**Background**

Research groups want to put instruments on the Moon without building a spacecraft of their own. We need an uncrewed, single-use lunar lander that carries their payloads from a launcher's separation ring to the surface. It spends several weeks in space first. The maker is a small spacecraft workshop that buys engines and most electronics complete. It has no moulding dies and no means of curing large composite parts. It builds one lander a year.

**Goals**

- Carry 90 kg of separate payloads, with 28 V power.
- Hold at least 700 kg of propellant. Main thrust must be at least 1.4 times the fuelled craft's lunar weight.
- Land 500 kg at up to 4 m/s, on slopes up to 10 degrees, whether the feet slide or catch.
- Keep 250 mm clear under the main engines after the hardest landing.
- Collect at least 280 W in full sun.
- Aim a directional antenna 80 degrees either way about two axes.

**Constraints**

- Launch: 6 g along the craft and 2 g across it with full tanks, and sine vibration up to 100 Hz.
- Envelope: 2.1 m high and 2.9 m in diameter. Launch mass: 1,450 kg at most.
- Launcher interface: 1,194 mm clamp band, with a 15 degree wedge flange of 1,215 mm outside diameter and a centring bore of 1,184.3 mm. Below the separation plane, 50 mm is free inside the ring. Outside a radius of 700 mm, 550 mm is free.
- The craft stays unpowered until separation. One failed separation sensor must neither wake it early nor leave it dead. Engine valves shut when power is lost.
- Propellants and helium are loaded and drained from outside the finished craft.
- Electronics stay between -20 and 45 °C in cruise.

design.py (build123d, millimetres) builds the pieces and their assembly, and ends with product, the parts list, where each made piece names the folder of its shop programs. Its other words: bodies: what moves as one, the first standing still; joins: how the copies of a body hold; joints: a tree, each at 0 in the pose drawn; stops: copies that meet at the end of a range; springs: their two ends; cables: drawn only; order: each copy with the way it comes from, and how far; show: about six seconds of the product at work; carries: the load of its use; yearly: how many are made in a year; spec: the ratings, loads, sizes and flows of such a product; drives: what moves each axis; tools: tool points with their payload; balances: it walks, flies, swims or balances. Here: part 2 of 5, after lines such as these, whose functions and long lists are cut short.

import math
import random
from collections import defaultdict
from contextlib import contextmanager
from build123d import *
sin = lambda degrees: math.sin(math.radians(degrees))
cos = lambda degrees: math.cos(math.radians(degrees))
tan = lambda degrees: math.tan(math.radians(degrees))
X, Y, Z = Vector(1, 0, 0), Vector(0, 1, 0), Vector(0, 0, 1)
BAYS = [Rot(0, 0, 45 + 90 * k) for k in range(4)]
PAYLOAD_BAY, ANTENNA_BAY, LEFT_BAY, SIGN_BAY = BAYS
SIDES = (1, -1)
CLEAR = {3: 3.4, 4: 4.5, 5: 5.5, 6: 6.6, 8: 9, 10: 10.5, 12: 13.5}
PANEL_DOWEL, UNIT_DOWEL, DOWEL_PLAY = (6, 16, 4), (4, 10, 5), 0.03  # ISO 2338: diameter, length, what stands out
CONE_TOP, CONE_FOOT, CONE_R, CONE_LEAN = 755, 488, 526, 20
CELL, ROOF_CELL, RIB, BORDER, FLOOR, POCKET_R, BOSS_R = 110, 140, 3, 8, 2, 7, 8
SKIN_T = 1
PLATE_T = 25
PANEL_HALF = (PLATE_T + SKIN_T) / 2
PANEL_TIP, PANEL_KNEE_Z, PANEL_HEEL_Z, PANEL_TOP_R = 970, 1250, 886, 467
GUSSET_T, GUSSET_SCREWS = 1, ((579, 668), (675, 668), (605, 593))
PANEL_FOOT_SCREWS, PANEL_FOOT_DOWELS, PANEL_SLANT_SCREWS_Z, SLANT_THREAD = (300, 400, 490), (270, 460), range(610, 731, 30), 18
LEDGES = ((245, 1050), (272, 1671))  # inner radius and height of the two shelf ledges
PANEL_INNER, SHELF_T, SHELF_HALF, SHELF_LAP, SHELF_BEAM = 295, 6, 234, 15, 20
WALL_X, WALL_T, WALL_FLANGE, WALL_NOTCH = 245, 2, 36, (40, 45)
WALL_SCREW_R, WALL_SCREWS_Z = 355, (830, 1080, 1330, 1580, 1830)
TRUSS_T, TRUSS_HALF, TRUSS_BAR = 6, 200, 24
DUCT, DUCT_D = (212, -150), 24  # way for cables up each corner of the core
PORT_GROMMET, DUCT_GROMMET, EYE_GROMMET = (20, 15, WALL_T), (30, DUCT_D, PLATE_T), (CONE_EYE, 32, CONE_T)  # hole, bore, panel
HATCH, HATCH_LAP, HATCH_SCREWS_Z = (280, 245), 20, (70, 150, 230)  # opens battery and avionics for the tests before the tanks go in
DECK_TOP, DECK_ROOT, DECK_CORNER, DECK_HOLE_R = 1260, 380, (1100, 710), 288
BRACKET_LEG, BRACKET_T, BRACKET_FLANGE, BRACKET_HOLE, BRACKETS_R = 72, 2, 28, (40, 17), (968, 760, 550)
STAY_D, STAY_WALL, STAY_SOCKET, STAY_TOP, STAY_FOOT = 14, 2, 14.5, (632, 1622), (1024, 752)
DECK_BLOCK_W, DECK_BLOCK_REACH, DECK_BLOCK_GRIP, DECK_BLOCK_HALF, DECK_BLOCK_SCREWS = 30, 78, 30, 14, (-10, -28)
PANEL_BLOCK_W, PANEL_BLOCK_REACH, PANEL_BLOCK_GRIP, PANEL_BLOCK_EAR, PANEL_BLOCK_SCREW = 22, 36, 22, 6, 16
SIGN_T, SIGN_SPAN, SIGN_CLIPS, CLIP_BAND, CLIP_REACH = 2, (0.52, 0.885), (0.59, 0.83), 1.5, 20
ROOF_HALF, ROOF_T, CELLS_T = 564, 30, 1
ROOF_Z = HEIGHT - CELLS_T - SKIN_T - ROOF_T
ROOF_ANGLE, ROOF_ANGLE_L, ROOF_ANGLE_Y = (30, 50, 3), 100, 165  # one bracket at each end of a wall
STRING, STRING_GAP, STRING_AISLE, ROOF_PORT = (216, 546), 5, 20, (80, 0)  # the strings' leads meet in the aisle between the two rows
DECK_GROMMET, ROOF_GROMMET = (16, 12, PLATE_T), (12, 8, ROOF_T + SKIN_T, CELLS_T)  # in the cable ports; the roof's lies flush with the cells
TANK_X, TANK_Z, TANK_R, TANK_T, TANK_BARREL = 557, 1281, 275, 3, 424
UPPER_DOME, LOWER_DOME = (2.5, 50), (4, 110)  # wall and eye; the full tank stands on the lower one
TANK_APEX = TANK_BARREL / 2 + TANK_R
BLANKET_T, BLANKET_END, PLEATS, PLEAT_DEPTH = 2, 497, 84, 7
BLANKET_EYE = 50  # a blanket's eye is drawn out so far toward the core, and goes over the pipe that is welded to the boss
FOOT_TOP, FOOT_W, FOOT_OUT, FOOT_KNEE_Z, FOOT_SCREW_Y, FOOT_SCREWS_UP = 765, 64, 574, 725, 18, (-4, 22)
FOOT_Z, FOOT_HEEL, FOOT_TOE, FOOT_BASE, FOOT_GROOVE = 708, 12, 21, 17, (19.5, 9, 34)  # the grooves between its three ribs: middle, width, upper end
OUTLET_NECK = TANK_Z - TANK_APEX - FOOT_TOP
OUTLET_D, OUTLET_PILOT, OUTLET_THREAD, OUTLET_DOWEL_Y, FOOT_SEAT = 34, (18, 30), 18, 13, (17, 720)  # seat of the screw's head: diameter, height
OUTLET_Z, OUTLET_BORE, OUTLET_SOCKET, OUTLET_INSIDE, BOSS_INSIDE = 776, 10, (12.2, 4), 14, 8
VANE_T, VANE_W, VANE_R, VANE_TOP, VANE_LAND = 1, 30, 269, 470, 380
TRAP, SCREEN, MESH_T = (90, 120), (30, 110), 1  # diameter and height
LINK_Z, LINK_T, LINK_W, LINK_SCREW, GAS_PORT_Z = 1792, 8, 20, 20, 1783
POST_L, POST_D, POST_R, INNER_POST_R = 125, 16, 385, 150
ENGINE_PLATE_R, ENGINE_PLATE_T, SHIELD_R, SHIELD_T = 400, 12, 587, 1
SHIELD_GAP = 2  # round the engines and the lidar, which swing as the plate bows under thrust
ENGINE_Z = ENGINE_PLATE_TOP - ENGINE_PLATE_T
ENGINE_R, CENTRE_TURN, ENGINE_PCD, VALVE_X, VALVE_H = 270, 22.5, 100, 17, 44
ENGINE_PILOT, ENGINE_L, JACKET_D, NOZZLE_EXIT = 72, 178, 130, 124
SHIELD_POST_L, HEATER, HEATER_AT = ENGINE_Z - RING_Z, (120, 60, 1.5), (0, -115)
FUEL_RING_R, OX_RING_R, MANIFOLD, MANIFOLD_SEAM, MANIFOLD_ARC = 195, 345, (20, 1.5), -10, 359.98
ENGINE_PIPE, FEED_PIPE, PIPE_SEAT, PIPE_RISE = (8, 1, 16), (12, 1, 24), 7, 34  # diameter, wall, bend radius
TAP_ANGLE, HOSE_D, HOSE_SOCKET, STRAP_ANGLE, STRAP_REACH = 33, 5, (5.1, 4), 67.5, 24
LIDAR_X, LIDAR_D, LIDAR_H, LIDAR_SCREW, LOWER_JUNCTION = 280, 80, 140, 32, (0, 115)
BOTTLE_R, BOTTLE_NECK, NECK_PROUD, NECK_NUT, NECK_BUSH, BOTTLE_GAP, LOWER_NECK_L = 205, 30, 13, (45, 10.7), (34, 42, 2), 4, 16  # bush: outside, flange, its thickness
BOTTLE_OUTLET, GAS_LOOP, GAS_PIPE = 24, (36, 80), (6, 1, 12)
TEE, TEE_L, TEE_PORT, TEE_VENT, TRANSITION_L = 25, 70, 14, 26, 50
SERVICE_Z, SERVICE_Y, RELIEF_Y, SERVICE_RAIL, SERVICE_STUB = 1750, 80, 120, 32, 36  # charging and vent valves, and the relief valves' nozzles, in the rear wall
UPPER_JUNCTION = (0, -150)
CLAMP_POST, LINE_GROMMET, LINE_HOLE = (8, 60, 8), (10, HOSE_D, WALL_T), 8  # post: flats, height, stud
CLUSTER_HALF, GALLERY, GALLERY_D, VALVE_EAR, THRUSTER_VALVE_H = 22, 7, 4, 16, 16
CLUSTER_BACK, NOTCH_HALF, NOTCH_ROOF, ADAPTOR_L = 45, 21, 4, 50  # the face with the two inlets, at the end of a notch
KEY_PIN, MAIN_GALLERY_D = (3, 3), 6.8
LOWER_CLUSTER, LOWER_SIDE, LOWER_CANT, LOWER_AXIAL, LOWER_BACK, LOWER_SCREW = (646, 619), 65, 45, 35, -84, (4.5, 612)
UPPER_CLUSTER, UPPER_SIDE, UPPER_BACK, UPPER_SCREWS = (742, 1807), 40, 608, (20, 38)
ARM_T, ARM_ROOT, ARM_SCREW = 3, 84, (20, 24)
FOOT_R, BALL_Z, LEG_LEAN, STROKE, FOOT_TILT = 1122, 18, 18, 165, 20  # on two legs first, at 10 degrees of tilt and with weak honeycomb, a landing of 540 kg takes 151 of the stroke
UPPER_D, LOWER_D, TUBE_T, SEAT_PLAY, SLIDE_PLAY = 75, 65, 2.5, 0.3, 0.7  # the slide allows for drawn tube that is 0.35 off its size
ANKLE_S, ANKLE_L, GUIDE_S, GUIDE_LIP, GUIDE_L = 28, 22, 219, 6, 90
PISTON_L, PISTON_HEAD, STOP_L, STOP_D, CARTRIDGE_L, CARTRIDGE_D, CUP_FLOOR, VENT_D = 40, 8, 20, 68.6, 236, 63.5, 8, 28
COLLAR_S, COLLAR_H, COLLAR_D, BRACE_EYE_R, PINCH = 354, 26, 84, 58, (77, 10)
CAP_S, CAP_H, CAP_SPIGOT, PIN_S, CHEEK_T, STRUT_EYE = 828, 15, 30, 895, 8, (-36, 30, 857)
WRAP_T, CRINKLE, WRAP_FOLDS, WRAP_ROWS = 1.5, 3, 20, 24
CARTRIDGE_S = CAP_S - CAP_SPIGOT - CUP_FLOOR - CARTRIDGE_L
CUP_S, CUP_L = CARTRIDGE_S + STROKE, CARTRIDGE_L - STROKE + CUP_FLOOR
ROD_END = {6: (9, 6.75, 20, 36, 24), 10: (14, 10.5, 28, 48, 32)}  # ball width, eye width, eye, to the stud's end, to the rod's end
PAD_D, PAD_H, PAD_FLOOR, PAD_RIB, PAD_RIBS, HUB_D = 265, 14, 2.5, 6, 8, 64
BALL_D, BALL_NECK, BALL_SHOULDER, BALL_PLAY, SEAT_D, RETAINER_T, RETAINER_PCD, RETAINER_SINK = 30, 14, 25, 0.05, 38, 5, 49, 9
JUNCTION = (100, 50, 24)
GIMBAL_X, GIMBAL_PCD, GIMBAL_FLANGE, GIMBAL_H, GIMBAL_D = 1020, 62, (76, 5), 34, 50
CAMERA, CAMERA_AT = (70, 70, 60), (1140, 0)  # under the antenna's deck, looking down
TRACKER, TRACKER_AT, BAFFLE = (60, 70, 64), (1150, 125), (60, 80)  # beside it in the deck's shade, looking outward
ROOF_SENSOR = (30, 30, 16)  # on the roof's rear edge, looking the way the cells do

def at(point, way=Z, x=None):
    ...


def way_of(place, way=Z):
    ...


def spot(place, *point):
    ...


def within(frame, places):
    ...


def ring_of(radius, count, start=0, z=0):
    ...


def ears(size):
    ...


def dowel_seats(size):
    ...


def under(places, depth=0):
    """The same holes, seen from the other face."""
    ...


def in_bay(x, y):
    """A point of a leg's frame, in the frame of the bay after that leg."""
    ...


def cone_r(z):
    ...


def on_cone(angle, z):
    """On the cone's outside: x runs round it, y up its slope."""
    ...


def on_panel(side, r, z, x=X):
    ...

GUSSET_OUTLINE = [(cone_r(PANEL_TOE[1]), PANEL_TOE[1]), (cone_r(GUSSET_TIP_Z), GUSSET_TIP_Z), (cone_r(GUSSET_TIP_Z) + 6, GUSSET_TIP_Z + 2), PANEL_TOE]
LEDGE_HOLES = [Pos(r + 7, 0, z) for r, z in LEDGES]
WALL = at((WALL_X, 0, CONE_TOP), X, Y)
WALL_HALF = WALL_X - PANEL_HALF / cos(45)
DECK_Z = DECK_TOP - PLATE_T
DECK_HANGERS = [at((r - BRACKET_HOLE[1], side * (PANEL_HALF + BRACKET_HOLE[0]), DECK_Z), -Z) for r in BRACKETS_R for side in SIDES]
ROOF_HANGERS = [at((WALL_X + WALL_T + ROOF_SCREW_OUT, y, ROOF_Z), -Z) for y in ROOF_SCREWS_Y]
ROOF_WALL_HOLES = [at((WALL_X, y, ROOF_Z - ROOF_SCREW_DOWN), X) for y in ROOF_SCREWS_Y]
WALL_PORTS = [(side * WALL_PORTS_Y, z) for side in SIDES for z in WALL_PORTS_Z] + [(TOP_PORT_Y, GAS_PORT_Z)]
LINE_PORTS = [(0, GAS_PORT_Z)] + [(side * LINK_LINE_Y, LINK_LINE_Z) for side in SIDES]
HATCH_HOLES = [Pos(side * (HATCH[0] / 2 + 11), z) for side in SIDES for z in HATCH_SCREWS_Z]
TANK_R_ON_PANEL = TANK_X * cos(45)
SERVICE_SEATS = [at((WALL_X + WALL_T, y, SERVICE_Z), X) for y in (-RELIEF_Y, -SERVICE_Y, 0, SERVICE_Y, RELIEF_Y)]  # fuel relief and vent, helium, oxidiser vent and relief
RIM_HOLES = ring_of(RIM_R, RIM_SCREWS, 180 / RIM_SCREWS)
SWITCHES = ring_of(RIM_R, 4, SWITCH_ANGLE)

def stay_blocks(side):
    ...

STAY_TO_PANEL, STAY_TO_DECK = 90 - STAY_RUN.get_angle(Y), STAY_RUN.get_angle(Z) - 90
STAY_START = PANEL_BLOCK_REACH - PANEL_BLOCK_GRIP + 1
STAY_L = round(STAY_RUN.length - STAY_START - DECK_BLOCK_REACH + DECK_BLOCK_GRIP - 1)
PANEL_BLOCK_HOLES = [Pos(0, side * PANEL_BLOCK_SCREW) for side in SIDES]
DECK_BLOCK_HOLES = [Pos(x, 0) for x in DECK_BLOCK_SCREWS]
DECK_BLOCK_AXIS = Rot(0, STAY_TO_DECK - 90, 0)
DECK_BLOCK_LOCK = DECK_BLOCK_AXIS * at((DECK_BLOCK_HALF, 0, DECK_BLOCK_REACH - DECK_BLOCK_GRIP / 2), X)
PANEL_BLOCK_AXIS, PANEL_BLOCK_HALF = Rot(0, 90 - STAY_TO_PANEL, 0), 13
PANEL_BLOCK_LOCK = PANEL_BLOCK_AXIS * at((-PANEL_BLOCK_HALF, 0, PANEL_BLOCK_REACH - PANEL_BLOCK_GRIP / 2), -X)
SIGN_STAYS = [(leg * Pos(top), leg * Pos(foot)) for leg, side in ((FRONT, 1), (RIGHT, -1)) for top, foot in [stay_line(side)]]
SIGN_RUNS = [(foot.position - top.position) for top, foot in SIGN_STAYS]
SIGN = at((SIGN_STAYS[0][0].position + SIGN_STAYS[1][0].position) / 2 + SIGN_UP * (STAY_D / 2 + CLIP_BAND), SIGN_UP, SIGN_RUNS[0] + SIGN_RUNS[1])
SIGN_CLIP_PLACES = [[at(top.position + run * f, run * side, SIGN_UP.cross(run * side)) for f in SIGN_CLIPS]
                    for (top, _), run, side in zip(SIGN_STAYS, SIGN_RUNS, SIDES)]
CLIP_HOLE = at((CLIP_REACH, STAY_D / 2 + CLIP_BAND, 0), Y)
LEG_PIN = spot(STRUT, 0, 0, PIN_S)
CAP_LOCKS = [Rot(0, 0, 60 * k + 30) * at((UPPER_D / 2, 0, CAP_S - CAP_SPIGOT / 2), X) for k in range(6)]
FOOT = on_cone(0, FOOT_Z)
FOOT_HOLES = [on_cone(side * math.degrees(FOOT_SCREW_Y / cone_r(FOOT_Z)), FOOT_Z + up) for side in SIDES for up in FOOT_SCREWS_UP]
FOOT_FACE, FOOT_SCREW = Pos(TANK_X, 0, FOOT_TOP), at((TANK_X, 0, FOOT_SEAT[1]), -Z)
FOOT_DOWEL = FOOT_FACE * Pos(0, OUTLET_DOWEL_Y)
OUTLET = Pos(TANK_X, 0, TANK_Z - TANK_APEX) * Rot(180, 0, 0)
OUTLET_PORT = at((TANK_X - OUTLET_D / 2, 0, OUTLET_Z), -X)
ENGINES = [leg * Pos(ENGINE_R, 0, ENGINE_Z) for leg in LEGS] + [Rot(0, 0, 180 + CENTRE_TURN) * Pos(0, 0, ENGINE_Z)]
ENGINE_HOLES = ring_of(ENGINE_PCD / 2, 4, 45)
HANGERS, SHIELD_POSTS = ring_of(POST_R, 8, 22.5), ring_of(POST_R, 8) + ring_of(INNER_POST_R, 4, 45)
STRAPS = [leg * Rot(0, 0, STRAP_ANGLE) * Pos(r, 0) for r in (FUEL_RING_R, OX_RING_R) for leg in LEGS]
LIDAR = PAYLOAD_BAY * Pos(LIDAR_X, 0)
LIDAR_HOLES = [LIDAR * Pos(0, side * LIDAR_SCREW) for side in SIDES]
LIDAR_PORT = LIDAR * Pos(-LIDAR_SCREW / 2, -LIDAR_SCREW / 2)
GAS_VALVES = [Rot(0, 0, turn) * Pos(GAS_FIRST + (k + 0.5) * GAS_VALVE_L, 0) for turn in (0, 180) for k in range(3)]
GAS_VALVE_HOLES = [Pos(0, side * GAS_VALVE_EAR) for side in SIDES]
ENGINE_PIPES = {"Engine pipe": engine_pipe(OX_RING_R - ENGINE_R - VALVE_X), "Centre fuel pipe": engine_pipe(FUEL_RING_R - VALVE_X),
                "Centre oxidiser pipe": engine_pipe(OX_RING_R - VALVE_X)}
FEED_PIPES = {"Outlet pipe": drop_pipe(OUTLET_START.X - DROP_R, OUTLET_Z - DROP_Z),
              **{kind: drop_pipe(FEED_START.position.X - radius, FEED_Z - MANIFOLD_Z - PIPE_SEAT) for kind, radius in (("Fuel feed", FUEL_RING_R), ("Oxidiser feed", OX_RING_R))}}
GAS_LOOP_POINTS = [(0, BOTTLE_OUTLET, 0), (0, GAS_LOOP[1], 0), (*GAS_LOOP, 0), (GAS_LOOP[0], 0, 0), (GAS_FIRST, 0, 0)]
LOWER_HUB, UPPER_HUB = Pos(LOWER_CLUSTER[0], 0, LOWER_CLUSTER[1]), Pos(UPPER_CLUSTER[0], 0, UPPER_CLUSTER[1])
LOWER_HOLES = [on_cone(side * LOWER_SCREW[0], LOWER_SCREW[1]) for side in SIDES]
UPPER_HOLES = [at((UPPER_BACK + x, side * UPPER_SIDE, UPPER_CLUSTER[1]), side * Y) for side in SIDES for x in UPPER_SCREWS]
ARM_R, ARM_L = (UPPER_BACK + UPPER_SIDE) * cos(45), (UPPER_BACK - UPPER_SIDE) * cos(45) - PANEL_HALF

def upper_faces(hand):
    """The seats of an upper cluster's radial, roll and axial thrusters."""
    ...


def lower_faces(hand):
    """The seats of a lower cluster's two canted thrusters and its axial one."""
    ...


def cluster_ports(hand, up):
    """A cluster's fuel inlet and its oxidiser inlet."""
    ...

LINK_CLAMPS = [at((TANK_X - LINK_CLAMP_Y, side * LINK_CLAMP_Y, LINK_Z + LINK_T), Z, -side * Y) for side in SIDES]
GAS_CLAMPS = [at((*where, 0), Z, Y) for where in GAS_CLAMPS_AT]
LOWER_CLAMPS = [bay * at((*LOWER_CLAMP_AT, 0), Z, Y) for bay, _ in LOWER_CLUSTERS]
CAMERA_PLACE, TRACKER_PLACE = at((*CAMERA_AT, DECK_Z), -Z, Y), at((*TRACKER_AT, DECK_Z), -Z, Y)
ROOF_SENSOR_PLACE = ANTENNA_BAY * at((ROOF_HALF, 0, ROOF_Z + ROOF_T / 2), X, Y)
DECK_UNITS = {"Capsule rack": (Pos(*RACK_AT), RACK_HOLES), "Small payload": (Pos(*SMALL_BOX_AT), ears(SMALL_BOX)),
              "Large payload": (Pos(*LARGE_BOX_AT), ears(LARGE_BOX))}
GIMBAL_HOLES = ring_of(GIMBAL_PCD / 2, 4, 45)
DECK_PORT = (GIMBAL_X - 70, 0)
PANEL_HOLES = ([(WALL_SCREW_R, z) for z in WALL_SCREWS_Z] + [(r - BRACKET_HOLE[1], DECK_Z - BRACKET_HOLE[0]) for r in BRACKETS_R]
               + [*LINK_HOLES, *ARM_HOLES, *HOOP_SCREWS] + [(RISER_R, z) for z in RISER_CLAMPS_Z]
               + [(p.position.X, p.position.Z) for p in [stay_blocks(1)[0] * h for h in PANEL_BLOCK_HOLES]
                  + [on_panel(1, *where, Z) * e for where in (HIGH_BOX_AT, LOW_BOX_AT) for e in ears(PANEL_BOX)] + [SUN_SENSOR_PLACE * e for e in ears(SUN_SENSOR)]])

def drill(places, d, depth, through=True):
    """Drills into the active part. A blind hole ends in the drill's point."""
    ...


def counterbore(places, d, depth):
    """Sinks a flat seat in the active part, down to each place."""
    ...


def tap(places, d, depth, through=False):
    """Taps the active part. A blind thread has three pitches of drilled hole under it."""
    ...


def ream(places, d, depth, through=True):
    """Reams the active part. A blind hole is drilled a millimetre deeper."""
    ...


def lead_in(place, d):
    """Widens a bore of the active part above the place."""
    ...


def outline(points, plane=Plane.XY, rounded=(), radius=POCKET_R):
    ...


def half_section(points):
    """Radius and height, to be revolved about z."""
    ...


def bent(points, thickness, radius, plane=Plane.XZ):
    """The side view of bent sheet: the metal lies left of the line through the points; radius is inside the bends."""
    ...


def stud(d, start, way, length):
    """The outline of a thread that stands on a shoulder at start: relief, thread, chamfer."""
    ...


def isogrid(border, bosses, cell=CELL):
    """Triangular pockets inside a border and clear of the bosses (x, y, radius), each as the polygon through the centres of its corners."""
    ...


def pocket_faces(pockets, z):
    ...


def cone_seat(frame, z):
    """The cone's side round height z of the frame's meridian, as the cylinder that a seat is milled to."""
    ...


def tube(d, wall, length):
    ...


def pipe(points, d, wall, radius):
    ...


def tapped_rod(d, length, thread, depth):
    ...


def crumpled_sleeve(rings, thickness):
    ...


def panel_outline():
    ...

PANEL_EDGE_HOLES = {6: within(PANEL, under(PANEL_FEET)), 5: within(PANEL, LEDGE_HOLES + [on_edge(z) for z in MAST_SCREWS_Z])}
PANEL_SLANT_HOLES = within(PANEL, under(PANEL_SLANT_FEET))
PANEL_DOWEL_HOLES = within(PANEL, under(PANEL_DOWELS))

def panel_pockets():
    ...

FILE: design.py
def make_shear_panel():
    with BuildPart() as part:
        extrude(panel_outline(), PLATE_T)
        extrude(pocket_faces(panel_pockets(), FLOOR), PLATE_T, dir=Z, mode=Mode.SUBTRACT)
        tap([Pos(*p, PLATE_T) for p in PANEL_HOLES], 5, PLATE_T, through=True)
        tap([Pos(*p, PLATE_T) for p in GUSSET_SCREWS], 4, PLATE_T, through=True)
        drill([Pos(LEG_PIN.X, LEG_PIN.Z, PLATE_T)], CLEAR[10], PLATE_T)
        for d, places in PANEL_EDGE_HOLES.items():
            tap(places, d, 14)
        tap(PANEL_SLANT_HOLES, 8, SLANT_THREAD)
        ream(PANEL_DOWEL_HOLES, PANEL_DOWEL[0], PANEL_DOWEL[1] - PANEL_DOWEL[2] + 0.5, through=False)
    return part.part


def make_panel_skin():
    with BuildPart() as part:
        with BuildSketch():
            add(panel_outline())
            with Locations(*PANEL_HOLES):
                Circle(CLEAR[5] / 2, mode=Mode.SUBTRACT)
            with Locations(*GUSSET_SCREWS):
                Circle(CLEAR[4] / 2, mode=Mode.SUBTRACT)
            with Locations((LEG_PIN.X, LEG_PIN.Z)):
                Circle(CLEAR[10] / 2, mode=Mode.SUBTRACT)
        extrude(amount=SKIN_T)
    return part.part


def make_gusset():
    with BuildPart() as part:
        extrude(outline(GUSSET_OUTLINE), GUSSET_T)
        drill([Pos(*p, GUSSET_T) for p in GUSSET_SCREWS], CLEAR[4], GUSSET_T)
    return part.part


def make_core_wall(hatch=False):
    high, flange = ROOF_Z - CONE_TOP, WALL_FLANGE * cos(45)
    section = [(-WALL_HALF - flange, flange), (-WALL_HALF, 0), (WALL_HALF, 0), (WALL_HALF + flange, flange)]
    with BuildPart() as part:
        extrude(bent(section, WALL_T, WALL_T), high, dir=Y)
        with BuildSketch(Plane.XY.offset(-1)):
            with Locations([(side * (WALL_HALF - WALL_NOTCH[0]), 0) for side in SIDES]):
                RectangleRounded(WALL_NOTCH[0], 2 * WALL_NOTCH[1], 6)
            with Locations([(y, z - CONE_TOP) for y, z in WALL_PORTS]):
                Circle(PORT_GROMMET[0] / 2)
            with Locations([(y, z - CONE_TOP) for y, z in LINE_PORTS]):
                Circle(LINE_GROMMET[0] / 2)
            if hatch:
                RectangleRounded(HATCH[0], 2 * HATCH[1], 12)
        extrude(amount=WALL_T + 2, mode=Mode.SUBTRACT)
        flanges = [Rot(0, 0, -45 * side) * on_panel(side, WALL_SCREW_R, z) for side in SIDES for z in WALL_SCREWS_Z]
        drill([p * Pos(0, 0, WALL_T) for p in within(WALL, flanges + ROOF_WALL_HOLES) + HATCH_HOLES * hatch], CLEAR[5], WALL_T)
        if hatch:
            drill(within(WALL, SERVICE_SEATS), 16.5, WALL_T)
    return part.part


def make_rear_wall():
    return make_core_wall(hatch=True)


def make_core_truss(hatch=False):
    low, top = WALL_NOTCH[1] + 5, ROOF_Z - CONE_TOP - 5
    sill = HATCH[1] if hatch else low
    levels = (sill, (sill + top) / 2 - 10, top - 20)
    with BuildPart() as part:
        with BuildSketch():
            add(outline([(-TRUSS_HALF, low), (TRUSS_HALF, low), (TRUSS_HALF, top), (-TRUSS_HALF, top)]))
            for a, b in zip(levels, levels[1:]):
                half = TRUSS_HALF - TRUSS_BAR / 2
                frame = [(-half, a + TRUSS_BAR / 2), (half, a + TRUSS_BAR / 2), (half, b - TRUSS_BAR / 2), (-half, b - TRUSS_BAR / 2)]
                for k in range(4):
                    window = Wire.make_polygon([frame[k - 1], frame[k], (0, (a + b) / 2)])
                    add(Face(window.offset_2d(-TRUSS_BAR / 2 - POCKET_R).offset_2d(POCKET_R)), mode=Mode.SUBTRACT)
            if hatch:
                RectangleRounded(HATCH[0], 2 * HATCH[1], 12, mode=Mode.SUBTRACT)
                with Locations((0, SERVICE_Z - CONE_TOP)):
                    Rectangle(2 * TRUSS_HALF, SERVICE_RAIL)
        extrude(amount=TRUSS_T)
        tap([Pos(0, 0, TRUSS_T) * p for p in within(WALL, ROOF_WALL_HOLES) + HATCH_HOLES * hatch], 5, TRUSS_T, through=True)
        if hatch:
            tap([Pos(0, 0, TRUSS_T - WALL_T) * p for p in within(WALL, SERVICE_SEATS)], 16, TRUSS_T, through=True)
    return part.part


def make_rear_truss():
    return make_core_truss(hatch=True)


def make_hatch():
    with BuildPart() as part:
        with BuildSketch(), Locations((0, 2)):
            RectangleRounded(HATCH[0] + 2 * HATCH_LAP, HATCH[1] + HATCH_LAP, 8, align=(Align.CENTER, Align.MIN))
        extrude(amount=WALL_T)
        drill([h * Pos(0, 0, WALL_T) for h in HATCH_HOLES], CLEAR[5], WALL_T)
    return part.part


def shelf(level):
    reach = LEDGES[level][0] + SHELF_LAP
    with BuildSketch() as sketch:
        Rectangle(2 * SHELF_HALF, 2 * SHELF_HALF, rotation=45)
        Rectangle(2 * reach, 2 * reach, mode=Mode.INTERSECT)
    return sketch.sketch


DUCTS = [bay * Pos(*DUCT) for bay in BAYS]


def make_bottle_shelf():
    with BuildPart() as part:
        with BuildSketch():
            add(shelf(0))
            Circle(NECK_BUSH[0] / 2 + 0.05, mode=Mode.SUBTRACT)
            with Locations(DUCTS):
                Circle(DUCT_D / 2, mode=Mode.SUBTRACT)
            with Locations([bay * Pos(150, 0) for bay in BAYS]):
                Circle(45, mode=Mode.SUBTRACT)
            with Locations(ring_of(LEDGE_HOLES[0].position.X, 4)):
                Circle(CLEAR[5] / 2, mode=Mode.SUBTRACT)
        extrude(amount=SHELF_T)
    return part.part


SHELF_OPENINGS = [(0, 0, BOTTLE_NECK + 0.5)] + [(p.position.X, p.position.Y, DUCT_GROMMET[0]) for p in DUCTS]
SHELF_SEATS = [v * h for v in GAS_VALVES for h in GAS_VALVE_HOLES] + [Pos(*UPPER_JUNCTION) * e for e in ears(JUNCTION)] + GAS_CLAMPS


def shelf_pockets():
    """Four quarters of isogrid; between them four solid beams run from the bottle's neck to the four panels."""
    edge, reach = SHELF_BEAM / 2 - BORDER, LEDGES[1][0] + SHELF_LAP
    tip = SHELF_HALF / cos(45) - reach
    quarter = [(edge, edge), (reach, edge), (reach, tip), (tip, reach), (edge, reach)]
    bosses = [(p.position.X, p.position.Y, BOSS_R) for p in SHELF_SEATS] + [(x, y, d / 2 + BORDER) for x, y, d in SHELF_OPENINGS] + [(0, 0, NECK_NUT[0])]
    return [pocket for a in SIDES for b in SIDES for pocket in isogrid([(a * x, b * y) for x, y in quarter], bosses)]


def make_valve_shelf():
    with BuildPart() as part:
        extrude(shelf(1), PLATE_T)
        extrude(pocket_faces(shelf_pockets(), PLATE_T - FLOOR), PLATE_T, dir=-Z, mode=Mode.SUBTRACT)
        for x, y, d in SHELF_OPENINGS:
            with Locations((x, y, PLATE_T)):
                Hole(d / 2)
        drill(ring_of(LEDGE_HOLES[1].position.X, 4, z=PLATE_T), CLEAR[5], PLATE_T)
        tap([Pos(0, 0, PLATE_T) * p for p in SHELF_SEATS], 5, 10)
    return part.part


DECK = Pos(0, 0, DECK_Z)
DECK_SIDE = [in_bay(DECK_ROOT, PANEL_HALF), in_bay(PANEL_TIP, PANEL_HALF), in_bay(*DECK_CORNER)]
DECK_R = math.hypot(*DECK_CORNER)
DECK_BRACKET_HOLES = within(DECK, [Rot(0, 0, -45 if p.position.Y > 0 else 45) * p for p in DECK_HANGERS])
DECK_STAY_HOLES = within(DECK, [Rot(0, 0, -45 * side) * stay_blocks(side)[1] * h for side in SIDES for h in DECK_BLOCK_HOLES])
DECK_UNIT_HOLES = [Pos(0, 0, PLATE_T) * Rot(0, 0, -45) * place * h for place, seats in DECK_UNITS.values() for h in seats]
DECK_POST_HOLES = [Pos(GIMBAL_X, 0, PLATE_T) * h for h in GIMBAL_HOLES]
DECK_OPTICS_HOLES = within(DECK, [CAMERA_PLACE * e for e in ears(CAMERA)] + [TRACKER_PLACE * e for e in ears(TRACKER)])
DECK_DOWELS = within(DECK, [TRACKER_PLACE * p for p in dowel_seats(TRACKER)])


def deck_outline():
    side = [(DECK_ROOT / cos(45), 0), *DECK_SIDE]
    with BuildSketch() as sketch:
        with BuildLine():
            Polyline(*[(x, -y) for x, y in side[:0:-1]], *side)
            ThreePointArc(side[-1], (DECK_R, 0), (side[-1][0], -side[-1][1]))
        make_face()
        with Locations((TANK_X, 0)):
            Circle(DECK_HOLE_R, mode=Mode.SUBTRACT)
    return sketch.sketch


def deck_pockets(rear):
    border = [(DECK_ROOT / cos(45), 0), *DECK_SIDE, (DECK_R, 0), *[(x, -y) for x, y in DECK_SIDE[::-1]]]
    seats = DECK_BRACKET_HOLES + DECK_STAY_HOLES + (DECK_UNIT_HOLES + DECK_POST_HOLES + DECK_OPTICS_HOLES + DECK_DOWELS) * rear
    bosses = [(p.position.X, p.position.Y, BOSS_R) for p in seats] + [(*DECK_PORT, 14)] * rear
    return isogrid(border, bosses + [(TANK_X, 0, DECK_HOLE_R + BORDER)])


def deck_nodes(pockets):
    """Nodes of the isogrid with six pockets round them: the M5 pattern for payloads under the deck."""
    nodes = [(column * CELL * sin(60), row * CELL / 2) for column in range(15) for row in range(-15, 16) if (column + row) % 2]
    return [at(n, -Z) for n in nodes if sum(math.dist(n, p) < 2 * POCKET_R + RIB + 1 for pocket in pockets for p in pocket) == 6]

def make_deck(rear=False):
    pockets = deck_pockets(rear)
    with BuildPart() as part:
        extrude(deck_outline(), PLATE_T, dir=Z)
        extrude(pocket_faces(pockets, PLATE_T - FLOOR), PLATE_T, dir=-Z, mode=Mode.SUBTRACT)
        tap(DECK_BRACKET_HOLES + deck_nodes(pockets), 5, 13)
        drill(DECK_STAY_HOLES, CLEAR[5], PLATE_T)
        if rear:
            tap(DECK_UNIT_HOLES, 5, PLATE_T, through=True)
            tap(DECK_OPTICS_HOLES, 5, 13)
            ream(DECK_DOWELS, UNIT_DOWEL[0], UNIT_DOWEL[1] - UNIT_DOWEL[2] + 0.5, through=False)
            drill(DECK_POST_HOLES, CLEAR[5], PLATE_T)
            drill([Pos(*DECK_PORT, PLATE_T)], DECK_GROMMET[0], PLATE_T)
    return part.part


def make_rear_deck():
    return make_deck(rear=True)


def make_deck_bracket():
    start, relief = 2 * BRACKET_T, 5 * BRACKET_T
    flange = [(0, BRACKET_FLANGE), (0, 0), (start + 1, 0)]
    with BuildPart() as part:
        extrude(outline([(start, start), (BRACKET_LEG, start), (BRACKET_LEG, start + 2), (start + 2, BRACKET_LEG), (start, BRACKET_LEG)]), BRACKET_T)
        extrude(bent(flange, BRACKET_T, BRACKET_T, Plane.XZ.offset(-relief)), BRACKET_LEG - relief, dir=Y)
        extrude(bent(flange, BRACKET_T, BRACKET_T, Plane.YZ.offset(relief)), BRACKET_LEG - relief, dir=X)
        drill([at((BRACKET_T, *BRACKET_HOLE), X), at((BRACKET_HOLE[0], BRACKET_T, BRACKET_HOLE[1]), Y)], CLEAR[5], BRACKET_T)
    return part.part


def stay_frame(side):
    top, foot = stay_blocks(side)
    run = (foot.position - top.position).normalized()
    return at(top.position + run * STAY_START, run, way_of(top * PANEL_BLOCK_LOCK))


def stay(side):
    """A long set screw pins each end in its block."""
    pins = within(stay_frame(side), [block * lock * Pos(0, 0, STAY_D / 2 - half) for block, lock, half in
                                     zip(stay_blocks(side), (PANEL_BLOCK_LOCK, DECK_BLOCK_LOCK), (PANEL_BLOCK_HALF, DECK_BLOCK_HALF))])
    with BuildPart() as part:
        add(tube(STAY_D, STAY_WALL, STAY_L))
        drill(pins, CLEAR[5], STAY_D)
    return part.part


def make_left_stay():
    return stay(-1)


def make_right_stay():
    return stay(1)


def make_deck_block():
    top, low = (spot(DECK_BLOCK_AXIS, side * DECK_BLOCK_HALF, 0, DECK_BLOCK_REACH) for side in SIDES)
    with BuildPart() as part:
        extrude(outline([(0, 0), (0, DECK_BLOCK_HALF / cos(STAY_TO_DECK)), (top.X, top.Z), (low.X, low.Z), (low.X + 4, 0)], Plane.XZ), DECK_BLOCK_W / 2, both=True)
        drill([DECK_BLOCK_AXIS * Pos(0, 0, DECK_BLOCK_REACH)], STAY_SOCKET, DECK_BLOCK_GRIP, through=False)
        tap(under(DECK_BLOCK_HOLES), 5, 11.5)
        tap([DECK_BLOCK_LOCK], 5, 26.5)
    return part.part


def make_panel_block():
    low, top = (spot(PANEL_BLOCK_AXIS, side * PANEL_BLOCK_HALF, 0, PANEL_BLOCK_REACH) for side in SIDES)
    heel, toe = top.X - (top.Z - PANEL_BLOCK_EAR) / tan(STAY_TO_PANEL), 24
    with BuildPart() as part:
        extrude(outline([(heel, 0), (toe, 0), (low.X, low.Z), (top.X, top.Z), (heel, PANEL_BLOCK_EAR)], Plane.XZ), PANEL_BLOCK_W / 2, both=True)
        with Locations((heel, 0, 0)):
            Box(toe - heel, 2 * PANEL_BLOCK_SCREW + 11, PANEL_BLOCK_EAR, align=(Align.MIN, Align.CENTER, Align.MIN))
        drill([PANEL_BLOCK_AXIS * Pos(0, 0, PANEL_BLOCK_REACH)], STAY_SOCKET, PANEL_BLOCK_GRIP, through=False)
        drill([h * Pos(0, 0, PANEL_BLOCK_EAR) for h in PANEL_BLOCK_HOLES], CLEAR[5], PANEL_BLOCK_EAR)
        tap([PANEL_BLOCK_LOCK], 5, 31, through=True)
    return part.part


def make_sign_plate():
    top, low = (spot(SIGN.inverse(), SIGN_STAYS[0][0].position + SIGN_RUNS[0] * f) for f in SIGN_SPAN)
    with BuildPart() as part:
        with BuildSketch():
            add(outline([(top.X, top.Y), (low.X, low.Y), (low.X, -low.Y), (top.X, -top.Y)]))
            with Locations((low.X, 0)), GridLocations(0, 12, 1, 35):
                Rectangle(14, 5, mode=Mode.SUBTRACT)  # the toothed lower edge
        extrude(amount=SIGN_T)
        drill([p * Pos(0, 0, SIGN_T) for p in within(SIGN, [c * CLIP_HOLE for pair in SIGN_CLIP_PLACES for c in pair])], CLEAR[4], SIGN_T)
    return part.part


ROOF = PAYLOAD_BAY * Pos(0, 0, ROOF_Z)
ROOF_HOLES = within(ROOF, [bay * h for bay in BAYS for h in ROOF_HANGERS])
ROOF_EDGE_HOLES = within(ROOF, [ROOF_SENSOR_PLACE * e for e in ears(ROOF_SENSOR)])


def roof_pockets():
    border = [(a * ROOF_HALF, b * ROOF_HALF) for a, b in ((-1, -1), (1, -1), (1, 1), (-1, 1))]
    bosses = [p.position for p in ROOF_HOLES] + [spot(p, 0, 0, -8) for p in ROOF_EDGE_HOLES]
    return isogrid(border, [(p.X, p.Y, BOSS_R) for p in bosses] + [(*ROOF_PORT, 12)], ROOF_CELL)


def make_roof():
    with BuildPart() as part:
        Box(2 * ROOF_HALF, 2 * ROOF_HALF, ROOF_T, align=(Align.CENTER, Align.CENTER, Align.MIN))
        extrude(pocket_faces(roof_pockets(), FLOOR), ROOF_T, dir=Z, mode=Mode.SUBTRACT)
        tap(ROOF_HOLES, 5, 13)
        tap(ROOF_EDGE_HOLES, 5, 9)
        drill([Pos(*ROOF_PORT, ROOF_T)], ROOF_GROMMET[0], ROOF_T)
    return part.part


def make_roof_skin():
    with BuildPart() as part:
        Box(2 * ROOF_HALF, 2 * ROOF_HALF, SKIN_T, align=(Align.CENTER, Align.CENTER, Align.MIN))
        drill([Pos(*ROOF_PORT, SKIN_T)], ROOF_GROMMET[0], SKIN_T)
    return part.part


ROOF_BRACKETS = [at((WALL_X + WALL_T, end * ROOF_ANGLE_Y, ROOF_Z), Y, X) for end in SIDES]


def make_roof_bracket():
    w, h, t = ROOF_ANGLE
    with BuildPart() as part:
        extrude(outline([(0, 0), (w, 0), (w, t), (t, t), (t, h), (0, h)]), ROOF_ANGLE_L / 2, both=True)
        drill(within(ROOF_BRACKETS[0], [p * Pos(0, 0, t) for p in ROOF_HANGERS[:2]] + [p * Pos(0, 0, WALL_T + t) for p in ROOF_WALL_HOLES[:2]]), CLEAR[5], t)
    return part.part


# ---------------------------------------------------------------- tanks


def tank_dome(wall, eye):
    with BuildPart() as part:
        with BuildSketch(Plane.XZ):
            with Locations((0, TANK_R - wall)):
                Circle(TANK_R)
                Circle(TANK_R - wall, mode=Mode.SUBTRACT)
            with Locations((eye / 2, -wall)):
                Rectangle(TANK_R, TANK_R, align=Align.MIN, mode=Mode.INTERSECT)
        revolve(axis=Axis.Z)
    return part.part


def make_upper_dome():
    return tank_dome(*UPPER_DOME)


def make_lower_dome():
    return tank_dome(*LOWER_DOME)


def make_tank_shell():
    return tube(2 * TANK_R, TANK_T, TANK_BARREL)


def boss_plug(dome, inside):
    """The rim of a boss in its dome's eye, from inside the tank out; z = 0 is the dome's apex."""
    eye = dome[1] / 2 - 0.1
    return [(eye - 0.5, -inside), (eye, 0.5 - inside), (eye, math.sqrt(TANK_R**2 - (dome[1] / 2) ** 2) - TANK_R)]


OUTLET_BORE_END = OUTLET.position.Z - OUTLET_Z + OUTLET_BORE / 2 + 1


def make_outlet_boss():
    neck, pilot, end = OUTLET_D / 2, OUTLET_PILOT[0] / 2 - 0.03, OUTLET_NECK + OUTLET_PILOT[1]
    port, pin = within(OUTLET, [OUTLET_PORT, *under([FOOT_DOWEL])])
    with BuildPart() as part:
        revolve(half_section([(0, -OUTLET_INSIDE), *boss_plug(LOWER_DOME, OUTLET_INSIDE), (35, -1.6), (neck, 4), (neck, OUTLET_NECK), (pilot, OUTLET_NECK),
                              (pilot, end - 1), (pilot - 1, end), (0, end)]), Axis.Z)
        drill([at((0, 0, -OUTLET_INSIDE), -Z)], OUTLET_BORE, OUTLET_INSIDE + OUTLET_BORE_END, through=False)
        drill([port], *OUTLET_SOCKET, through=False)
        drill([port], OUTLET_BORE, neck - 2, through=False)
        drill([pin], UNIT_DOWEL[0] + 0.1, UNIT_DOWEL[2] + 0.5, through=False)
        tap([Pos(0, 0, end)], 10, OUTLET_THREAD)
    return part.part


GAS_NECK, GAS_STUD = LINK_Z - TANK_Z - TANK_APEX, 22
GAS_PORT = at((-14, 0, GAS_PORT_Z - TANK_Z - TANK_APEX), -X)


def make_gas_boss():
    plug = boss_plug(UPPER_DOME, BOSS_INSIDE)
    with BuildPart() as part:
        revolve(half_section([(0, -BOSS_INSIDE), *plug, (29, plug[-1][1]), (29, 1), (14, 4), (14, GAS_NECK - 0.5), (13.5, GAS_NECK),
                              *stud(10, GAS_NECK, 1, GAS_STUD), (0, GAS_NECK + GAS_STUD)]), Axis.Z)
        drill([at((0, 0, -BOSS_INSIDE), -Z)], 6, BOSS_INSIDE + GAS_PORT.position.Z + 3, through=False)
        drill([GAS_PORT], *HOSE_SOCKET, through=False)
        drill([GAS_PORT], 4, 12)
    return part.part


def make_tank_vane():
    """Runs close along the wall from the top of the tank to the trap, and leads the propellant there when weightless. It is stitch-welded to the shell."""
    floor, wall = OUTLET_INSIDE - TANK_APEX, TANK_R - TANK_T - 0.1
    with BuildPart() as part:
        with BuildSketch():
            SlotCenterToCenter(TANK_BARREL, 2 * VANE_R, rotation=90)
            with Locations((wall, 0)):
                Rectangle(VANE_W / 2, VANE_LAND, align=(Align.MAX, Align.CENTER))
            SlotCenterToCenter(TANK_BARREL, 2 * (VANE_R - VANE_W), rotation=90, mode=Mode.SUBTRACT)
            with Locations((VANE_T / 2 + 0.05, floor)):
                Rectangle(TANK_R, VANE_TOP - floor, align=Align.MIN, mode=Mode.INTERSECT)
                Rectangle(TRAP[0] / 2, TRAP[1], align=Align.MIN, mode=Mode.SUBTRACT)
        extrude(amount=VANE_T, dir=Z)
    return part.part


def blanket_rings(lift):
    """Rings of points on a tank's pleated end, lift above the pad; the first and the last lie beyond the blanket's edges."""
    chance, radius, equator = random.Random(7), TANK_R + 0.3, TANK_BARREL / 2
    rows = [(radius, -40, 0, 0), (radius, 0, 0, 0)] + [(radius, equator * k / 5, 0, 1) for k in range(1, 6)]
    rows += [(radius * cos(a), equator + radius * sin(a), a, cos(a) ** 0.7) for a in range(9, 82, 9)]
    rows = [(r + (lift + 1.2 * bool(depth)) * cos(a), z + (lift + 1.2) * sin(a), a, depth) for r, z, a, depth in rows]
    rows += [(20 + 2.4 * lift, BLANKET_END, 0, 0), (6 + 2.4 * lift, BLANKET_END + 6, 0, 0)]
    pleats = [(chance.uniform(0, 360), chance.uniform(30, 90)) for _ in range(PLEATS)]
    rings = []
    for row, (r, z, slope, depth) in enumerate(rows):
        rings.append([])
        eye = BLANKET_EYE * min(1, max(0, 0.5 * (row + 5 - len(rows))))
        for k, (phase, rate) in enumerate(pleats):
            out = PLEAT_DEPTH * depth * (0.25 + 0.25 * sin(phase + rate * row) + 0.3 * (k % 2) + chance.uniform(0, 0.2)) * min(1, r / 150)
            turn, along = 360 * k / PLEATS + 1.3 * depth * sin(2 * phase + rate * row / 2), depth * chance.uniform(-14, 14)
            far = r + out * cos(slope) - along * sin(slope) + eye * min(0, cos(turn)) ** 4
            rings[-1].append((far * cos(turn), far * sin(turn), z + out * sin(slope) + along * cos(slope)))
    return rings


def make_tank_blanket():
    return crumpled_sleeve(blanket_rings, BLANKET_T)


def make_tank_foot():
    """Carries a tank on the cone's shoulder. z = 0 is the cone's outside."""
    heel, toe = (spot(FOOT, 0, -FOOT_HEEL, z) for z in (-2, FOOT_TOE))
    side = [(heel.X, heel.Z), (toe.X, toe.Z), (FOOT_OUT, FOOT_KNEE_Z), (FOOT_OUT, FOOT_TOP), (cone_r(FOOT_TOP) - 2, FOOT_TOP)]
    face, seat, pin = within(FOOT, [FOOT_FACE, FOOT_SCREW, FOOT_DOWEL])
    with BuildPart() as part:
        extrude(FOOT.inverse() * outline(side, Plane.XZ), FOOT_W / 2, both=True)
        add(cone_seat(Pos(), FOOT_Z - FOOT_HEEL), mode=Mode.SUBTRACT)
        with BuildSketch(Plane.XY.offset(FOOT_BASE)), Locations([(side * FOOT_GROOVE[0], 0) for side in SIDES]):
            SlotOverall(2 * FOOT_GROOVE[2], FOOT_GROOVE[1], rotation=90)
        extrude(amount=FOOT_W, mode=Mode.SUBTRACT)
        ream([face], OUTLET_PILOT[0], OUTLET_PILOT[1] + 1, through=False)  # H7
        lead_in(face * Pos(0, 0, -1), OUTLET_PILOT[0])
        ream([pin], UNIT_DOWEL[0], UNIT_DOWEL[1] - UNIT_DOWEL[2] + 0.5, through=False)
        counterbore([seat], FOOT_SEAT[0], FOOT_SEAT[1] - heel.Z)
        drill([seat], CLEAR[10], FOOT_TOP - FOOT_SEAT[1] - OUTLET_PILOT[1])
        tap(within(FOOT, under(FOOT_HOLES)), 6, 10)
    return part.part


LINK = Pos(TANK_X, 0, LINK_Z) * Rot(0, 0, -45)


def make_tank_link():
    """Holds a tank's top to both panels, each arm in line with its foot's screws, and lets the tank grow under pressure."""
    reach = TANK_R_ON_PANEL - PANEL_HALF - LINK_T
    with BuildPart() as part:
        with BuildSketch():
            Rectangle(reach, LINK_W, align=(Align.MAX, Align.CENTER))
            Rectangle(LINK_W, reach, align=(Align.CENTER, Align.MAX))
            Circle(LINK_W)
        extrude(amount=LINK_T)
        drill([Pos(0, 0, LINK_T)], CLEAR[10], LINK_T)
        tap(within(LINK, LINK_CLAMPS), 5, LINK_T, through=True)
    return part.part


def make_link_foot():
    with BuildPart() as part:
        with BuildSketch():
            RectangleRounded(LINK_W + 6, 2 * LINK_SCREW + 16, 5)
        extrude(amount=LINK_T)
        drill([Pos(0, side * LINK_SCREW, LINK_T) for side in SIDES], CLEAR[5], LINK_T)
    return part.part


# ---------------------------------------------------------------- engines and feed


def make_engine_plate():
    with BuildPart() as part:
        with BuildSketch():
            Circle(ENGINE_PLATE_R)
            with Locations([(e.position.X, e.position.Y) for e in ENGINES]):
                Circle(ENGINE_PILOT / 2, mode=Mode.SUBTRACT)
            with Locations([bay * Pos(LIDAR_X - 10, 0) for bay in BAYS[1:]]):
                Circle(50, mode=Mode.SUBTRACT)
        extrude(amount=ENGINE_PLATE_T)
        top = Pos(0, 0, ENGINE_PLATE_T)
        drill([Pos(0, 0, ENGINE_PLATE_T - ENGINE_Z) * e * h for e in ENGINES for h in ENGINE_HOLES], CLEAR[6], ENGINE_PLATE_T)
        drill([top * p for p in HANGERS + SHIELD_POSTS + LIDAR_HOLES], CLEAR[5], ENGINE_PLATE_T)
        drill([top * LIDAR_PORT], 10, ENGINE_PLATE_T)
        seats = [s * Pos(-STRAP_REACH, 0) for s in STRAPS] + [Pos(*LOWER_JUNCTION) * e for e in ears(JUNCTION)] + LOWER_CLAMPS
        tap([top * p for p in seats], 5, ENGINE_PLATE_T, through=True)
    return part.part


def make_heat_shield():
    """Closes the cone: screwed to the ring all round and to twelve posts, and close round the engines' jackets."""
    with BuildPart() as part:
        with BuildSketch():
            Circle(SHIELD_R)
            with Locations([(e.position.X, e.position.Y) for e in ENGINES]):
                Circle(JACKET_D / 2 + SHIELD_GAP, mode=Mode.SUBTRACT)
            with Locations(LIDAR):
                Circle(LIDAR_D / 2 + SHIELD_GAP, mode=Mode.SUBTRACT)
            with Locations(SHIELD_POSTS + RIM_HOLES):
                Circle(CLEAR[5] / 2, mode=Mode.SUBTRACT)
            with Locations(SWITCHES):
                Circle(CLEAR[8] / 2, mode=Mode.SUBTRACT)
        extrude(amount=SHIELD_T)
    return part.part


def make_post():
    return tapped_rod(POST_D, POST_L, 5, 14)


def make_shield_post():
    return tapped_rod(POST_D, SHIELD_POST_L, 5, 14)


def manifold(radius, centre_angle, feed_bays):
    d, wall = MANIFOLD
    top = lambda angle: Rot(0, 0, angle) * Pos(radius, 0, d / 2)
    with BuildPart() as part:
        with BuildSketch(Plane.XZ.rotated((0, 0, MANIFOLD_SEAM))), Locations((radius, 0)):
            Circle(d / 2)
            Circle(d / 2 - wall, mode=Mode.SUBTRACT)
        revolve(axis=Axis.Z, revolution_arc=MANIFOLD_ARC)  # the ends are butt-welded
        drill([top(a) for a in (0, 90, 180, 270, centre_angle)], ENGINE_PIPE[0] + 0.2, d / 4)
        drill([top(TAP_ANGLE + 90 * k) for k in range(4)], 4, d / 4)
        drill([bay * top(0) for bay in feed_bays], FEED_PIPE[0] + 0.2, d / 4)
    return part.part


def make_fuel_ring():
    return manifold(FUEL_RING_R, CENTRE_TURN, BAYS[0::2])


def make_oxidiser_ring():
    return manifold(OX_RING_R, CENTRE_TURN + 180, BAYS[1::2])


def make_engine_pipe():
    return pipe(ENGINE_PIPES["Engine pipe"], *ENGINE_PIPE)


def make_centre_fuel_pipe():
    return pipe(ENGINE_PIPES["Centre fuel pipe"], *ENGINE_PIPE)


def make_centre_oxidiser_pipe():
    return pipe(ENGINE_PIPES["Centre oxidiser pipe"], *ENGINE_PIPE)


def make_outlet_pipe():
    return pipe(FEED_PIPES["Outlet pipe"], *FEED_PIPE)


def make_fuel_feed():
    return pipe(FEED_PIPES["Fuel feed"], *FEED_PIPE)


def make_oxidiser_feed():
    return pipe(FEED_PIPES["Oxidiser feed"], *FEED_PIPE)


def make_gas_loop():
    """Gives way between the bottle's valve and the valves on the shelf, so that their welds carry none of the bottle."""
    return pipe(GAS_LOOP_POINTS, *GAS_PIPE)


TEE_PORTS = [Pos(0, side * TEE_PORT, TEE / 2) for side in SIDES]  # transducer, relief valve
TEE_LINES = [at(Y * side * TEE_L / 2, side * Y) for side in SIDES] + [at((-TEE / 2, TEE_VENT, 0), -X)]  # two tanks, vent valve


def make_gas_tee():
    with BuildPart() as part:
        Box(TEE, TEE_L, TEE)
        tap(TEE_PORTS, 10, 8)
        drill(TEE_LINES, *HOSE_SOCKET, through=False)
        drill(TEE_LINES[:2], 4, TEE_L / 2)
        drill([TEE_LINES[2], at(-X * TEE / 2, -X)], 4, TEE / 2, through=False)
    return part.part


# ---------------------------------------------------------------- thrusters


def notch(back):
    """The plan of the room behind a cluster's inlets."""
    end = [(-CLUSTER_BACK, side * NOTCH_HALF) for side in SIDES]
    return outline([*end, (back - 1, -NOTCH_HALF), (back - 1, NOTCH_HALF)], Plane.XY.offset(-CLUSTER_HALF), end, 6.5)


def thruster_seats(faces, ports):
    """A pin in a thruster's foot has a hole in the seat, so that it can't go on with fuel and oxidiser changed over."""
    tap(ports, 8, 8)
    tap([face * Pos(side * VALVE_EAR, 0) for face in faces for side in SIDES], 3, 6)
    drill([face * Pos(GALLERY, -GALLERY) for face in faces], KEY_PIN[0] + 0.1, KEY_PIN[1] + 1, through=False)


def upper_galleries(faces, ports):
    """Fuel and oxidiser each have an inlet and a gallery to the three thrusters; 10 mm of metal lies between them."""
    drill(ports, GALLERY_D, CLUSTER_BACK - GALLERY, through=False)
    for k, face in enumerate(faces):
        for side in SIDES:
            reach = CLUSTER_HALF + GALLERY + 3 if k == 0 else CLUSTER_HALF - side * GALLERY
            drill([face * Pos(side * GALLERY, side * GALLERY)], GALLERY_D, reach, through=False)


def lower_galleries(faces, ports):
    """Fuel runs below the middle and oxidiser above it, each in one main gallery with a branch to every thruster."""
    for side, port in zip(SIDES, ports):
        seats = [face * Pos(side * GALLERY, side * GALLERY) for face in faces]
        drill([port], MAIN_GALLERY_D, seats[-1].position.X + CLUSTER_BACK + 1, through=False)
        for seat in seats:
            across = Vector(0, *tuple(way_of(seat))[1:])
            drill([seat], GALLERY_D, (seat.position - port.position).dot(across) / across.dot(across), through=False)


def lower_cluster(hand):
    half = [(0, LOWER_SIDE), (LOWER_BACK, LOWER_SIDE)]
    plan = [(LOWER_SIDE * tan(LOWER_CANT), 0)] + half + [(x, -y) for x, y in half[::-1]]
    with BuildPart() as part:
        extrude(outline(plan), CLUSTER_HALF, both=True)
        add(cone_seat(LOWER_HUB.inverse() * on_cone(0, LOWER_CLUSTER[1]), LOWER_CLUSTER[1] - CLUSTER_HALF), mode=Mode.SUBTRACT)
        extrude(notch(LOWER_BACK), 2 * CLUSTER_HALF - NOTCH_ROOF, dir=Z, mode=Mode.SUBTRACT)
        thruster_seats(lower_faces(hand), cluster_ports(hand, -1))
        lower_galleries(lower_faces(hand), cluster_ports(hand, -1))
        tap(within(LOWER_HUB, under(LOWER_HOLES)), 6, 14)
    return part.part


def upper_cluster(hand):
    back = UPPER_BACK - UPPER_CLUSTER[0]
    half = [(CLUSTER_HALF, CLUSTER_HALF), (-32, CLUSTER_HALF), (-32, UPPER_SIDE), (back, UPPER_SIDE)]
    plan = half + [(x, -y) for x, y in half[::-1]]
    with BuildPart() as part:
        extrude(outline(plan, rounded=[plan[1], plan[-2]], radius=9), CLUSTER_HALF, both=True)
        extrude(notch(back), 2 * CLUSTER_HALF, dir=Z, mode=Mode.SUBTRACT)
        thruster_seats(upper_faces(hand), cluster_ports(hand, 1))
        upper_galleries(upper_faces(hand), cluster_ports(hand, 1))
        tap(within(UPPER_HUB, UPPER_HOLES), 5, 11)
    return part.part


def make_front_lower_cluster():
    return lower_cluster(1)


def make_rear_lower_cluster():
    return lower_cluster(-1)


def make_front_upper_cluster():
    return upper_cluster(1)


def make_rear_upper_cluster():
    return upper_cluster(-1)


def make_cluster_arm():
    tip = (UPPER_SCREWS[-1] + 12) * cos(45)
    edge = [(-1, ARM_ROOT / 2), (12, ARM_ROOT / 2), (ARM_L - 10, CLUSTER_HALF), (ARM_L + 2 * tip, CLUSTER_HALF)]
    with BuildPart() as part:
        extrude(bent([(ARM_T, -ARM_SCREW[0] - 10), (ARM_T, 0), (ARM_L, 0), (ARM_L + tip, tip)], ARM_T, 4), ARM_ROOT / 2, both=True)
        extrude(outline(edge + [(x, -y) for x, y in edge[::-1]]), 2 * tip, both=True, mode=Mode.INTERSECT)
        drill([at((ARM_T, side * ARM_SCREW[1], -ARM_SCREW[0]), X) for side in SIDES], CLEAR[5], ARM_T)
        drill([Pos(ARM_L, 0) * Rot(0, -45, 0) * Pos(x, 0, ARM_T) for x in UPPER_SCREWS], CLEAR[5], ARM_T)
    return part.part


# ---------------------------------------------------------------- legs

UPPER_BORE, LOWER_BORE = UPPER_D - 2 * TUBE_T, LOWER_D - 2 * TUBE_T
IN_UPPER, IN_LOWER, ON_LOWER = (UPPER_BORE - SEAT_PLAY) / 2, (LOWER_BORE - SEAT_PLAY) / 2, (LOWER_D + SEAT_PLAY) / 2

UPPER_L = CAP_S - GUIDE_S - GUIDE_LIP
LOWER_L = CARTRIDGE_S - PISTON_HEAD - ANKLE_S - ANKLE_L
WRAP_L = CAP_S - COLLAR_S - COLLAR_H - 1


def make_upper_tube():
    with BuildPart() as part:
        add(tube(UPPER_D, TUBE_T, UPPER_L))
        drill(within(Pos(0, 0, CAP_S - UPPER_L), CAP_LOCKS), 6.1, TUBE_T)  # under the wrap
    return part.part


def make_lower_tube():
    return tube(LOWER_D, TUBE_T, LOWER_L)


def wrap_rings(lift):
    """Rings of points on a leg's crinkled wrap, lift above the pad; the first and the last lie beyond its edges."""
    chance, rings = random.Random(3), []
    for row in range(-1, WRAP_ROWS + 2):
        loose = 0 < row < WRAP_ROWS
        folds = [(UPPER_D / 2 + 0.5 + lift + loose * chance.uniform(0.2, CRINKLE), 360 * (k - row / 2) / WRAP_FOLDS, row + loose * chance.uniform(-0.3, 0.3)) for k in range(WRAP_FOLDS)]
        rings.append([(r * cos(turn), r * sin(turn), WRAP_L * s / WRAP_ROWS) for r, turn, s in folds])
    return rings


def make_leg_wrap():
    return crumpled_sleeve(wrap_rings, WRAP_T)


def make_guide():
    bore = (LOWER_D + SLIDE_PLAY) / 2
    with BuildPart() as part:
        revolve(half_section([(bore + 0.5, 0), (UPPER_D / 2 - 0.5, 0), (UPPER_D / 2, 0.5), (UPPER_D / 2, GUIDE_LIP), (IN_UPPER, GUIDE_LIP),
                              (IN_UPPER, GUIDE_L - 0.5), (IN_UPPER - 0.5, GUIDE_L), (bore, GUIDE_L), (bore, 0.5)]), Axis.Z)
    return part.part


def make_stop_ring():  # meets the guide when the leg is fully out, and passes the collar with room to spare
    with BuildPart() as part:
        revolve(half_section([(ON_LOWER + 0.3, 0), (STOP_D / 2, 0), (STOP_D / 2, STOP_L), (ON_LOWER, STOP_L), (ON_LOWER, 0.3)]), Axis.Z)
    return part.part


def make_piston():  # far above the guide, so that a side load presses the slide with only twice its force
    skirt = (UPPER_BORE - SLIDE_PLAY) / 2
    with BuildPart() as part:
        revolve(half_section([(ON_LOWER + 0.3, 0), (skirt, 0), (skirt, PISTON_L - 0.5), (skirt - 0.5, PISTON_L), (VENT_D / 2, PISTON_L),
                              (VENT_D / 2, PISTON_L - PISTON_HEAD), (ON_LOWER, PISTON_L - PISTON_HEAD), (ON_LOWER, 0.3)]), Axis.Z)
    return part.part


def make_cartridge_cup():  # its rim ends the stroke
    deep, bore = CUP_L - CUP_FLOOR, CARTRIDGE_D / 2 + 0.25
    with BuildPart() as part:
        revolve(half_section([(bore + 0.5, 0), (IN_UPPER, 0), (IN_UPPER, CUP_L - 0.5), (IN_UPPER - 0.5, CUP_L),
                              (VENT_D / 2, CUP_L), (VENT_D / 2, deep), (bore, deep), (bore, 0.5)]), Axis.Z)
    return part.part


def make_ankle():
    top = ANKLE_L + 25
    with BuildPart() as part:
        revolve(half_section([(0, 0), (LOWER_D / 2 - 3, 0), (LOWER_D / 2, 3), (LOWER_D / 2, ANKLE_L), (IN_LOWER, ANKLE_L), (IN_LOWER, top - 1), (IN_LOWER - 1, top),
                              (IN_LOWER - 4, top), (IN_LOWER - 4, ANKLE_L), (0, ANKLE_L)]), Axis.Z)
        tap(under([Pos()]), 12, ANKLE_L, through=True)
        drill(under([Pos(18, 0)]), 4, ANKLE_L)  # vent
    return part.part


BALL_STUD = 19


def make_ball_stud():
    with BuildPart() as part:
        with BuildSketch(Plane.XZ):
            Circle(BALL_D / 2)
            add(outline([(0, 0), (BALL_NECK / 2, 0), (BALL_NECK / 2, 17), (BALL_SHOULDER / 2, ANKLE_S - 5), (BALL_SHOULDER / 2, ANKLE_S),
                         *stud(12, ANKLE_S, 1, BALL_STUD), (0, ANKLE_S + BALL_STUD)]))
            with Locations((0, 1 - BALL_D / 2)):
                Rectangle(BALL_D, 4 * BALL_D, align=Align.MIN, mode=Mode.INTERSECT)
        revolve(axis=Axis.Z)
        drill([at((BALL_SHOULDER / 2, 0, ANKLE_S - 2.5), X)], 3, BALL_SHOULDER)  # for a tommy bar
    return part.part


FRICTION_GROOVE = (16.65, 2.6)


def make_ball_seat():
    low = PAD_FLOOR - BALL_Z
    with BuildPart() as part:
        with BuildSketch(Plane.XZ):
            add(outline([(7, low), (SEAT_D / 2 - 0.6, low), (SEAT_D / 2 - 0.05, low + 0.55), (SEAT_D / 2 - 0.05, 0), (FRICTION_GROOVE[0], 0),
                         (FRICTION_GROOVE[0], -FRICTION_GROOVE[1]), (7, -FRICTION_GROOVE[1])]))
            Circle(BALL_D / 2 + BALL_PLAY / 2, mode=Mode.SUBTRACT)
        revolve(axis=Axis.Z)
    return part.part


RETAINER_HOLES = ring_of(RETAINER_PCD / 2, 4, 45)


def make_ball_retainer():
    with BuildPart() as part:
        with BuildSketch(Plane.XZ):
            add(outline([(5, 0), (HUB_D / 2 - 1, 0), (HUB_D / 2 - 1, RETAINER_T - 0.5), (HUB_D / 2 - 1.5, RETAINER_T), (5, RETAINER_T)]))
            Circle(BALL_D / 2 + BALL_PLAY, mode=Mode.SUBTRACT)
        revolve(axis=Axis.Z)
        seats = [h * Pos(0, 0, RETAINER_T) for h in RETAINER_HOLES]
        drill(seats, CLEAR[4], RETAINER_T)
        with Locations(seats):
            CounterSinkHole(CLEAR[4] / 2, RETAINER_SINK / 2, counter_sink_angle=90)
    return part.part


def make_footpad():
    with BuildPart() as part:
        Cylinder(PAD_D / 2, PAD_H, align=(Align.CENTER, Align.CENTER, Align.MIN))
        with BuildSketch(Plane.XY.offset(PAD_FLOOR)) as bays:
            Circle(PAD_D / 2 - PAD_RIB)
            Circle(HUB_D / 2, mode=Mode.SUBTRACT)
            with PolarLocations(0, PAD_RIBS // 2, angular_range=180):
                Rectangle(PAD_D, PAD_RIB, mode=Mode.SUBTRACT)
            fillet(bays.vertices(), POCKET_R)
        extrude(amount=PAD_H, mode=Mode.SUBTRACT)
        Cylinder(HUB_D / 2 - 1, BALL_Z, align=(Align.CENTER, Align.CENTER, Align.MIN))
        with Locations((0, 0, BALL_Z)):
            Hole(SEAT_D / 2, BALL_Z - PAD_FLOOR)
        tap([h * Pos(0, 0, BALL_Z) for h in RETAINER_HOLES], 4, 9)
    return part.part


def lug_seats(frame, pins, d):
    """The faces that a pair of rod ends is bolted to, in a piece's frame."""
    return within(frame, [pins(side)[0] * Pos(0, 0, -ROD_END[d][0] / 2) for side in SIDES])


def fork_reach(d):
    return ROD_END[d][0] / 2 + 0.1
